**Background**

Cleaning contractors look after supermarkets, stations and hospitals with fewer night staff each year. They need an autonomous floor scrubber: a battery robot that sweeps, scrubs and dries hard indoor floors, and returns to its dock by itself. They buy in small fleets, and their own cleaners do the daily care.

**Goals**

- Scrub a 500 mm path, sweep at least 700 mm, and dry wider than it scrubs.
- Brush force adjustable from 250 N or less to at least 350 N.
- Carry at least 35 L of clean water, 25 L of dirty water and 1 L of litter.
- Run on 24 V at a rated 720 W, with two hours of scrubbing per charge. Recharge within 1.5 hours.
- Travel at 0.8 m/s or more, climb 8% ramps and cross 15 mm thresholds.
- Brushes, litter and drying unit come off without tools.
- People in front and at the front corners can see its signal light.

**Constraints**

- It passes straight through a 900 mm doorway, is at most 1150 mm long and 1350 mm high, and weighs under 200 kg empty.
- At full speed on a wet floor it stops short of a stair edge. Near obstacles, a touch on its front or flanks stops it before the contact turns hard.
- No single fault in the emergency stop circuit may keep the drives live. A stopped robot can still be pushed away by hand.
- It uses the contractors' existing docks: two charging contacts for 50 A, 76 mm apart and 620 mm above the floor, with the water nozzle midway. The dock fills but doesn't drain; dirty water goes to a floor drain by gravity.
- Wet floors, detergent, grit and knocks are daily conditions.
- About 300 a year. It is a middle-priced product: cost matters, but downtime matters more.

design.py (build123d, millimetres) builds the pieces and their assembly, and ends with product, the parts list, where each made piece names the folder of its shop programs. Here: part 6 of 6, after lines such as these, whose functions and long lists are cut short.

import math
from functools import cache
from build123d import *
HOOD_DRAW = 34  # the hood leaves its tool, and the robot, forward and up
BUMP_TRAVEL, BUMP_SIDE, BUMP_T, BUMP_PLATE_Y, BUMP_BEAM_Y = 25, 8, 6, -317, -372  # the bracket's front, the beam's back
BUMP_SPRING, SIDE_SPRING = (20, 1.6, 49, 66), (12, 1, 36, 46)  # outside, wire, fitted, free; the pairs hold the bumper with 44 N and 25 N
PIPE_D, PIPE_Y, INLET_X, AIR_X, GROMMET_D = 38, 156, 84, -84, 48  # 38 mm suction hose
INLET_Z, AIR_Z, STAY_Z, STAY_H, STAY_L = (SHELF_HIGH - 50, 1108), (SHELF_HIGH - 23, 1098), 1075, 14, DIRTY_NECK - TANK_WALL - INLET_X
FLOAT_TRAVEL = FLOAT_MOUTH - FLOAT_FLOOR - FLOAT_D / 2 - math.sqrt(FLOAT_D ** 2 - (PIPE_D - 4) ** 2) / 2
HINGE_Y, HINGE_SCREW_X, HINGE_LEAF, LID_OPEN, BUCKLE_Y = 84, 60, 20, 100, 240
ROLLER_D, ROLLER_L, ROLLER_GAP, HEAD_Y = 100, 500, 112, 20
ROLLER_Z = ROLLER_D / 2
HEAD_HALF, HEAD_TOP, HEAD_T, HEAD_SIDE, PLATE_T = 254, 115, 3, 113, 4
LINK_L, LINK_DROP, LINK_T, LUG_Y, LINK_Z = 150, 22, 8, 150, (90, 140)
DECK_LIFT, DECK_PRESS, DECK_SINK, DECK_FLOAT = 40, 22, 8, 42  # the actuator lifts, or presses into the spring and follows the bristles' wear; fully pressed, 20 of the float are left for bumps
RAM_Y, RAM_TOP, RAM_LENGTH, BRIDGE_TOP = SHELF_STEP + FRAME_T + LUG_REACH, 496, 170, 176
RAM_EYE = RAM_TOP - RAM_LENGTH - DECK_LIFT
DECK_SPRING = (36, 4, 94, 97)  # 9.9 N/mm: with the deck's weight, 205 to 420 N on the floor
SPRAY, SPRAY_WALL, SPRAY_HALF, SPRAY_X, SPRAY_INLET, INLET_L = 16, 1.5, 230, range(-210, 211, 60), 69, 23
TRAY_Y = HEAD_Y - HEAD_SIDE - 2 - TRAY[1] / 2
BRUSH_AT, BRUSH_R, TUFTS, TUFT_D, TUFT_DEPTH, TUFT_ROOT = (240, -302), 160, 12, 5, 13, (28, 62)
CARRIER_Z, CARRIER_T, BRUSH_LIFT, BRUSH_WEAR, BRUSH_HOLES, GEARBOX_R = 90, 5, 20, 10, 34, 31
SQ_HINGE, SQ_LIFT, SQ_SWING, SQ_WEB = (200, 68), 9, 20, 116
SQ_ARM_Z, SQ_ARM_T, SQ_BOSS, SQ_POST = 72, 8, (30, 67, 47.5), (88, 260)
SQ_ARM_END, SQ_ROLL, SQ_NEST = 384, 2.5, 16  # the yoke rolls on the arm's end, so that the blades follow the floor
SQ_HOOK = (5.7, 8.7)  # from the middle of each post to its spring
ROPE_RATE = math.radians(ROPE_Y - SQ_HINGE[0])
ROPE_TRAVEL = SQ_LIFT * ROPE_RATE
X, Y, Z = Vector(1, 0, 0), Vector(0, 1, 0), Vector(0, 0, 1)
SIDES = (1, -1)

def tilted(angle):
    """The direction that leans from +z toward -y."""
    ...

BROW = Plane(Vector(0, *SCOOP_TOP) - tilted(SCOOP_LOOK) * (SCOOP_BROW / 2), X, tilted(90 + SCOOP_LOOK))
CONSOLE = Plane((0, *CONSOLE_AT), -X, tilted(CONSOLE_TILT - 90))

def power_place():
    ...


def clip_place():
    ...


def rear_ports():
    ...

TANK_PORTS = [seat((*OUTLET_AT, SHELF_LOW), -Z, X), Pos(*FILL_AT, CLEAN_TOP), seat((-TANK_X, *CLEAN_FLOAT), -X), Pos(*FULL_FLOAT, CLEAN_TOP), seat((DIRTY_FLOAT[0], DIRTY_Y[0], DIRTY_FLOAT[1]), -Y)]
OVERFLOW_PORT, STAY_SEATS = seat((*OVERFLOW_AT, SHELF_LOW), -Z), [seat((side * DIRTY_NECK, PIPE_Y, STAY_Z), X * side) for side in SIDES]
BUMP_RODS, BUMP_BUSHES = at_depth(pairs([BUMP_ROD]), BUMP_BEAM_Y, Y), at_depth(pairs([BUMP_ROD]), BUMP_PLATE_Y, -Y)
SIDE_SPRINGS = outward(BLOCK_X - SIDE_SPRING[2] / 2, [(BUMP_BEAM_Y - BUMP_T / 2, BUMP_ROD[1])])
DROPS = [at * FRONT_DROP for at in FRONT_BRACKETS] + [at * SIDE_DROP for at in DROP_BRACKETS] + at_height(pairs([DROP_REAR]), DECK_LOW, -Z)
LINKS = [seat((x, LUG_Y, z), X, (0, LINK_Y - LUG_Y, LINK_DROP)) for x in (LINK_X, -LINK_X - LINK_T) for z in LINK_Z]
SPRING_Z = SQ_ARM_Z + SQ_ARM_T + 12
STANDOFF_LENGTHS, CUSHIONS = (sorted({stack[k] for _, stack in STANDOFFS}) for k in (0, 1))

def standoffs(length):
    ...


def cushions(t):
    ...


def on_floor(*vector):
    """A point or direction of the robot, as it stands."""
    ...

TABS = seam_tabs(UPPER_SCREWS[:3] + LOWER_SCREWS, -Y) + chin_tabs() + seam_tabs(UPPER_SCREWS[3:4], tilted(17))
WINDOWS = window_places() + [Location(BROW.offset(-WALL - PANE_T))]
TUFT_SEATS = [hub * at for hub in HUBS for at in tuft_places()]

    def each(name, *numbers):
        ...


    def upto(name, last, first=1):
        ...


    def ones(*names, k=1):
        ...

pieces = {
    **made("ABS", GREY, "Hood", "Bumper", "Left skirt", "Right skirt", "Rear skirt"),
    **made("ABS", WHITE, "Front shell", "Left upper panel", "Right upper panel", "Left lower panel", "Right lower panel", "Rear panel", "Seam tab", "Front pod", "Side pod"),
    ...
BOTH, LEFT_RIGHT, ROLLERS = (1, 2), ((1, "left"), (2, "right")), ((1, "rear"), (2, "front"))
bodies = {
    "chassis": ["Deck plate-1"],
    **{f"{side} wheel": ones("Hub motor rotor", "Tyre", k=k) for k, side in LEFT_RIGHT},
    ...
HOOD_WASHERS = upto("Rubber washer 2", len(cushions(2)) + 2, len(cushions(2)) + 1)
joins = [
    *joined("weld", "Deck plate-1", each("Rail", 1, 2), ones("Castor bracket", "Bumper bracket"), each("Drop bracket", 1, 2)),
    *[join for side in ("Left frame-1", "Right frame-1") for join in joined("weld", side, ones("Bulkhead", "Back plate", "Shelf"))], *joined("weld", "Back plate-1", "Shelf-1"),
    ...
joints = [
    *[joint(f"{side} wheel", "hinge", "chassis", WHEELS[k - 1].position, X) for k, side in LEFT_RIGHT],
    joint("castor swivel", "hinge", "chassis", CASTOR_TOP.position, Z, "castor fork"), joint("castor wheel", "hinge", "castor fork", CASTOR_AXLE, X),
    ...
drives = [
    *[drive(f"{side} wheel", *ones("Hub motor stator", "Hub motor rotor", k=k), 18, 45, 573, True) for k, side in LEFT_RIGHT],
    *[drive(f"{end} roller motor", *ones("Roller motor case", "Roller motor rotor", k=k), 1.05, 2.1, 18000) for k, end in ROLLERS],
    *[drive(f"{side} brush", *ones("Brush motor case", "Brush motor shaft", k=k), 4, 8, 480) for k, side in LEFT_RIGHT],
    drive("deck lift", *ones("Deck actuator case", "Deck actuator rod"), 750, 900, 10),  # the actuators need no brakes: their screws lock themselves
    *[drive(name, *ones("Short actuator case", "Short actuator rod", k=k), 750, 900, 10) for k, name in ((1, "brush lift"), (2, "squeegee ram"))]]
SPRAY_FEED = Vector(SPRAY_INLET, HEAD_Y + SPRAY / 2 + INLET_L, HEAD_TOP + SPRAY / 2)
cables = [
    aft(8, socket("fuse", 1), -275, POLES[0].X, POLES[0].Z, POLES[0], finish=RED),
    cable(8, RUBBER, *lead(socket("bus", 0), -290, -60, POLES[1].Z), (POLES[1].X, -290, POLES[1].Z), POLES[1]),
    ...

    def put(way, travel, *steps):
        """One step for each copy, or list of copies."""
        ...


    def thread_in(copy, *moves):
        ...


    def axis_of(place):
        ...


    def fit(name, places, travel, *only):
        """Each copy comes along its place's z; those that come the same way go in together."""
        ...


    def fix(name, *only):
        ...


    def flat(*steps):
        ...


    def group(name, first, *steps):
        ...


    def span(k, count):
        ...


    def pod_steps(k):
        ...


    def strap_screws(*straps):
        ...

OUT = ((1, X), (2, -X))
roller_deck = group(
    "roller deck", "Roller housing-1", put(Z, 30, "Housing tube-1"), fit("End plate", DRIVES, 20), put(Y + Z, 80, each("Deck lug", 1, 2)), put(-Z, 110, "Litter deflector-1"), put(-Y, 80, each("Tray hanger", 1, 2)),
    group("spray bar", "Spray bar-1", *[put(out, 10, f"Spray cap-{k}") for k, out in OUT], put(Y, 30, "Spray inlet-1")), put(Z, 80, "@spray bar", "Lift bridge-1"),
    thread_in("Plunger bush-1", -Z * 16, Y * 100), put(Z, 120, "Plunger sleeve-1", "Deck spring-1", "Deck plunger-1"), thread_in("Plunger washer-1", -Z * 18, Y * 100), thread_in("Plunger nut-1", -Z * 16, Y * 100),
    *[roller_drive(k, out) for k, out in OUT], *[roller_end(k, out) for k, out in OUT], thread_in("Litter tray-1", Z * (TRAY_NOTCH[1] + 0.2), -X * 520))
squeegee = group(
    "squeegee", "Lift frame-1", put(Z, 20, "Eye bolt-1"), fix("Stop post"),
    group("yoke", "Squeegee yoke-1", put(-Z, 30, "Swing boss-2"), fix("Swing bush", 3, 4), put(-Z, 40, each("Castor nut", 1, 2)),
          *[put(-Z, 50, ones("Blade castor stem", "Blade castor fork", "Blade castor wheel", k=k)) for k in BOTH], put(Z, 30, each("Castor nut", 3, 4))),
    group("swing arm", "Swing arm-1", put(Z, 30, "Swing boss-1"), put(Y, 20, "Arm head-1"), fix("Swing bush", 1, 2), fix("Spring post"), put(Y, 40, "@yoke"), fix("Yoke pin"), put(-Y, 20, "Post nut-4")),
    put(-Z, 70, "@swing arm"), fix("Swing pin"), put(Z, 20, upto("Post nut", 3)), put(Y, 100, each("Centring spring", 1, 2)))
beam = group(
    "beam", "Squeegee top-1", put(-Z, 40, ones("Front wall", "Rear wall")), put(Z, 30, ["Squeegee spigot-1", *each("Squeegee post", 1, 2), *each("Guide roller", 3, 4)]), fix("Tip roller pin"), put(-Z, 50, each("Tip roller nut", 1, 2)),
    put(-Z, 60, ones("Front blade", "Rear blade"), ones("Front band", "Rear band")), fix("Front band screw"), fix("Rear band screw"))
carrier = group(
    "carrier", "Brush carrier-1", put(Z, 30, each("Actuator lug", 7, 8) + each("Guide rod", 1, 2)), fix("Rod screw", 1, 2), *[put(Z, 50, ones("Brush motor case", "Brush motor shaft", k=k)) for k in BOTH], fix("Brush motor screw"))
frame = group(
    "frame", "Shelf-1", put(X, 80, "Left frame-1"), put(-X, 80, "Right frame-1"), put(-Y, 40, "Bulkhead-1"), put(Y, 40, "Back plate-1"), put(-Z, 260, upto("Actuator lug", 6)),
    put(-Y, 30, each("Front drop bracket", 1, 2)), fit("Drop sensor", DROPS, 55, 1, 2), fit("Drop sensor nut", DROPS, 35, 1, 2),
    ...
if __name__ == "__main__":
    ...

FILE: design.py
    tanks = flat(
        group("clean tank", "Clean tank-1", fit("Tank grommet", TANK_PORTS + [OVERFLOW_PORT], 20, 1, 2, 3, 4, 6),
              put(Z, 70, ["Fill fitting-1", "Filler grommet-1", "Float switch-2"]), put(-Z, 600, "Overflow pipe-1")), put(Z, 920, "@clean tank"),
        thread_in("Strainer-1", -Z * 22, Y * 8, -X * 200), put(-X, 70, "Float switch-1"),
        group("recovery tank", "Recovery tank-1", put(Z, 20, ["Buckle insert-1", *each("Hinge insert", 1, 2)]), put(-Z, 20, each("Pipe grommet", 1, 2)), put(-Y, 20, "Tank grommet-5"), put(-Y, 70, "Float switch-3"),
              *[thread_in(f"Pipe stay-{k}", -out * 40, Z * 110) for k, out in OUT], fit("Sealing washer", STAY_SEATS, 10), fix("Stay screw"),
              put(Z, 700, ones("Inlet pipe", "Air pipe")), thread_in(ones("Float cage", "Float ball"), Z * 15.5, X * 50, -Y * 25, Z * 160), put(Z, 90, "Inlet elbow-1", "Debris basket-1", "Hinge bar-1"),
              group("cover", "Tank cover-1", put(-Z, 10, "Cover seal-1"), put(Z, 10, ones("Fixed hinge leaf", "Moving hinge leaf")), fix("Cover screw")), put(Z, 20, "@cover"), fix("Hinge screw"),
              put(Z, 30, "Cover buckle-1", "Wave washer-1"), fix("Buckle pin")),
        put(Z, 700, "@recovery tank"), put(Z, 60, "Neck collar-1"), put(X, 40, "Drain grommet-1", "Drain fitting-1", "Hose clamp-1"),
        group("top strap", "Tank strap-1", put(-Z, 140, each("Tank pad", 1, 2))), put(Z, 160, "@top strap"),
        group("rear strap", "Tank strap-4", put(-Y, 140, "Strap cushion-1")), thread_in("@rear strap", Y * 21, Z * 420), strap_screws(1, 4), put(Z, 260, "Hood arch-1"), fix("Arch screw"), put(Z, 10, HOOD_WASHERS))

    covers = flat(
        *[fit(f"Standoff {length}", standoffs(length), 10) for length in STANDOFF_LENGTHS], *[fit(f"Rubber washer {t}", cushions(t), 10) for t in CUSHIONS],
        *[put(out, 30, f"Handle arm-{k}") for k, out in OUT], fix("Handle bolt"), *[put(-out, 15, each("Handle nut", *span(k, 2))) for k, out in OUT],
        put(-Y, 70, each("Bumper switch", 1, 2) + each("Rubber buffer", 1, 2) + each("Ball bush", 3, 4)), fix("Bush screw", *range(9, 17)), put(Y, 50, each("Switch nut", 1, 2)),
        group("bumper beam", "Bumper beam-1", put(Y, 20, each("Bumper rod", 1, 2)), fix("Rod screw", 3, 4), put(-Y, 20, each("Slide plate", 1, 2), each("Bumper block", 1, 2)),
              put(Y, 30, upto("Slide sleeve", 4) + each("Side spring", 1, 2), each("Slide plate", 3, 4), upto("Slide washer", 4)), fix("Block screw"), put(Y, 60, each("Bumper switch", 3, 4), each("Switch nut", 3, 4))),
        group("bumper", "Bumper-1", put(-Y, 100, "Light strip-1"), put(Y, 200, "LED strip-1", "@bumper beam", each("Bumper spring", 1, 2))), put(-Y, 260, "@bumper"),
        thread_in(each("Stop disc", 1, 2), Y * 5, -Z * 200), thread_in(each("Rod stop screw", 3, 4), Y * 15, -Z * 190),
        group("front shell", "Front shell-1", fit("Seam tab", TABS, 20, *range(1, 11)), *[pod_steps(k) for k in range(1, 5)]), put(-Y, 500, "@front shell"),
        group("hood", "Hood-1", fit("Seam tab", TABS, 20, 11, 12), fit("Camera window", WINDOWS, 20, 1), put(-BROW.z_dir, 20, "Scoop window-1"), put(Z, 30, "Stop button-1"), put(-Z, 40, "Stop contacts-1"),
              put(axis_of(power_place()), 40, "Power button-1"), put(-axis_of(power_place()), 30, "Button nut-1"), put(Z, 20, "Hood grommet-1")), put(tilted(HOOD_DRAW), 520, "@hood"),
        fix("Hood screw"), put(Z, 220, "Filler neck-1"), put(Z, 20, "Vent cap-1"),
        group("rear panel", "Rear panel-1", fit("Camera window", WINDOWS, 20, 2), put(CONSOLE.z_dir, 30, "Touch screen-1"), put(axis_of(clip_place()), 20, "Hose clip-1", "Clip screw-1"),
              *[put(axis_of(at), 40, name) + put(-axis_of(at), 30, f"Button nut-{k}") for k, name, at in zip((2, 3), ones("Release button", "Charger socket"), rear_ports())]), put(Y, 200, "@rear panel"),
        *[group(f"upper panel {k}", f"{side} upper panel-1", pod_steps(k + 4)) + put(out, 120, f"@upper panel {k}", f"{side} lower panel-1") for (k, out), side in zip(OUT, ("Left", "Right"))], fix("Panel screw"),
        put(X, 480, "Handle bar-1"), fix("Handle set screw"), *[put(out, 20, f"Handle cap-{k}") for k, out in OUT], [{"put": ["Drain hose-1"], "in_place": "threaded"}], put(-X, 20, "Drain plug-1"),  # the hose is clamped on first, and the left panel is slid over it
        put(Y, 100, "Rear skirt-1"), fix("Skirt screw"),
        *[group(f"skirt {k}", f"{side} skirt-1", put(-out, 40, each("Skirt magnet", *span(k, 3)) + each("Skirt pad", *span(k, 2)))) + put(out, 100, f"@skirt {k}") for (k, out), side in zip(OUT, ("Left", "Right"))])
    order = flat(
        [{"put": ["Deck plate-1"]}], put(-Z, 40, each("Rail", 1, 2) + each("Drop bracket", 1, 2) + ["Bumper bracket-1"], "Castor bracket-1"), put(Z, 20, upto("Deck grommet", 7)), fix("Lift frame bush"),
        put(-Z, 200, ones("Fine filter", "Cock handle")), fix("Filter screw"),
        squeegee, put(-Z, 120, "@squeegee"), fix("Lift frame pin"), roller_deck, put(-Z, 260, "@roller deck"),
        *[flat(group(f"link {k}", f"Deck link-{k}", fix("Link bush", *span(k, 2))), thread_in(f"@link {k}", X * (30 if k < 3 else -30), Y * 300), fix("Link pin", *span(k, 2))) for k in range(1, 5)], fix("Link stop"),
        *[flat(group(f"wheel {k}", f"Wheel bracket-{k}", put(out, 50, ones("Hub motor stator", "Hub motor rotor", "Tyre", k=k)), fix("Stator screw", *span(k, 4))), put(-Z, 230, f"@wheel {k}")) for k, out in OUT], fix("Wheel bolt"),
        put(-Z, 40, ones("Castor plate", "Castor fork", "Castor wheel")), *[thread_in(each("Castor screw", *span(k, 2)), -Z * 16, out * 40, -Z * 130) for k, out in OUT], *[put(out, 60, f"Guide sleeve-{k}", f"Guide roller-{k}") for k, out in OUT], fix("Guide roller pin"),
        put(-Z, 100, each("Ball bush", 1, 2)), fix("Bush screw", *range(1, 9)), fit("Drop sensor", DROPS, 55, 3, 4, 5, 6), fit("Drop sensor nut", DROPS, 35, 3, 4, 5, 6),
        carrier, put(-Z, 290, "@carrier"), put(Z, 20, each("Rod stop washer", 1, 2)), fix("Rod stop screw", 1, 2),
        put(Z, 60, ones("Lidar", "Water pump", "Solenoid valve")), *[group(f"strap {k}", f"Battery strap-{k}", put(-Z, 200, f"Battery pad-{k}")) + put(Z, 200, f"@strap {k}") for k in BOTH],
        fix("Lidar screw"), fix("Strap screw"), put(Z, 120, upto("Pump screw", 4)),
        frame, put(Z, 320, "@frame"), fix("Frame bolt"), thread_in("Clevis pin-2", X * 40, Z * 21, Y * 50, X * 260), thread_in("E-clip-2", Z * 8, -X * 10), thread_in("Actuator bolt-3", X * 45, -Y * 45, -Z * 140), thread_in("Actuator nut-3", -X * 20, -Y * 45, -Z * 140), tanks,
        put(-X, 480, ones("Battery", "Battery plug")), fix("Battery stop screw"),
        covers, *[flat(group(f"brush {k}", f"Brush hub-{k}", fit("Bristle tuft", TUFT_SEATS, 18, *span(k, TUFTS))), put(-Z, 90, f"@brush {k}")) for k in BOTH], put(-Z, 30, each("Hub washer", 1, 2), each("Hub screw", 1, 2)),
        beam, put(-Z, 110, "@beam"), put(Z, 30, each("Star knob", 1, 2)))

    product = {
        "name": "Autonomous floor scrubber", "yearly": 300, "pieces": pieces, "bodies": bodies, "joins": joins, "joints": joints, "drives": drives, "cables": cables, "order": order,
        "loops": [*[{"between": [f"link {k}", "deck"], "at": on_floor((at * Pos(0, 0, LINK_T / 2)).position), "axis": on_floor(X)} for k, at in enumerate(LINKS[1:], 2)],
                  {"between": ["deck ram", "plunger"], "at": on_floor(0, RAM_Y, RAM_EYE), "axis": on_floor(X)}],
        "couples": [*[{"follows": f"{end} roller", "drive": f"{end} roller motor", "between": ones("Roller pulley", "Motor pulley", k=k), "belt": f"Timing belt-{k}"} for k, end in ROLLERS],
                    {"follows": "squeegee lift", "drive": "squeegee ram", "ratio": 1 / ROPE_RATE, "cable": True}],
        "stops": [{"joint": "squeegee swing", "at": side * SQ_SWING, "between": ["Swing arm-1", post]} for side, post in zip(SIDES, each("Stop post", 2, 1))]
        + [{"joint": "squeegee roll", "at": side * SQ_ROLL, "between": ones("Squeegee yoke", "Arm head")} for side in SIDES]
        + [{"joint": "bumper side", "at": side * BUMP_SIDE, "between": ones("Slide sleeve", "Bumper beam")} for side in SIDES]
        + [{"joint": "float", "at": at, "between": ones("Float ball", "Float cage")} for at in (0, FLOAT_TRAVEL)]
        + [{"joint": "bumper", "at": 0, "between": ["Stop disc-1", "Ball bush-3"]}, {"joint": "bumper", "at": BUMP_TRAVEL, "between": ones("Bumper beam", "Rubber buffer")},
           {"joint": "deck float", "at": DECK_FLOAT, "between": ones("Deck plunger", "Plunger sleeve")},
           {"joint": "cover", "at": LID_OPEN, "between": ones("Moving hinge leaf", "Fixed hinge leaf")}],
        "springs": [{"copy": "Deck spring-1", "from": ["deck", on_floor(0, RAM_Y, BRIDGE_TOP)], "to": ["plunger", on_floor(0, RAM_Y, BRIDGE_TOP + DECK_SPRING[2])]},
                    *[{"copy": f"Bumper spring-{k}", "from": ["bumper beam", on_floor(at.position)], "to": ["chassis", on_floor(at.position + Y * BUMP_SPRING[2])]} for k, at in enumerate(BUMP_RODS, 1)],
                    *[{"copy": f"Side spring-{k}", "from": ["bumper beam", on_floor(at.position)], "to": ["bumper", on_floor(at.position + axis_of(at) * SIDE_SPRING[2])], "window": True} for k, at in enumerate(SIDE_SPRINGS, 1)],
                    *[{"copy": f"Centring spring-{k}", "from": ["swing arm", on_floor(side * SQ_HOOK[0], SQ_POST[1], SPRING_Z)], "to": ["lift frame", on_floor(side * (SQ_POST[0] - SQ_HOOK[1]), SQ_POST[1], SPRING_Z)]} for k, side in enumerate(SIDES, 1)]],
        "rolls": {"along": on_floor(-Y), "wheels": [["left wheel", "Tyre-1"], ["right wheel", "Tyre-2"], ["castor wheel", "Castor wheel-1"]]},
        "tools": [{"on": "Roller housing-1", "at": on_floor(0, TRAY_Y, ROLLER_Z), "payload_kg": 1.5}],
        "carries": [{"on": ["Shelf-1"], "newtons": 720}],
        "show": [{"move": {"deck lift": DECK_LIFT, "deck float": 0, "brush lift": BRUSH_LIFT, "squeegee ram": ROPE_TRAVEL}, "seconds": 1},
                 {"move": {"deck lift": 0, "deck float": 0, "brush lift": 0, "squeegee ram": 0}, "seconds": 1},
                 {"move": {"deck lift": -DECK_PRESS, "deck float": DECK_PRESS}, "seconds": 0.5},
                 {"move": {"roll": 900, "left brush": -1080, "right brush": 1080, "front roller motor": 6480, "rear roller motor": -6480, "squeegee swing": 12}, "seconds": 2.5, "steady": True},
                 {"move": {"roll": 1400, "left brush": -1800, "right brush": 1800, "front roller motor": 10800, "rear roller motor": -10800, "squeegee swing": 0}, "seconds": 1.5, "steady": True}],
        "spec": {"grams": 180000, "volts": 24, "watts": 720, "run_hours": 2,
                 "flows": [{"of": "water", "bar": 1, "in": on_floor(SPRAY_FEED - Y * 2), "out": on_floor(SPRAY_X[0], HEAD_Y, HEAD_TOP + 0.5), "bore": 1.2},
                           {"of": "air", "bar": -0.18, "in": on_floor(INLET_X, PIPE_Y, INLET_Z[0] + 5), "out": on_floor(AIR_X, PIPE_Y, AIR_Z[0] + 5), "open": {"float": 0}, "shut": {"float": FLOAT_TRAVEL}, "bore": 9}]}}  # the pipes are 34 wide; the float cage's eight slots are 11
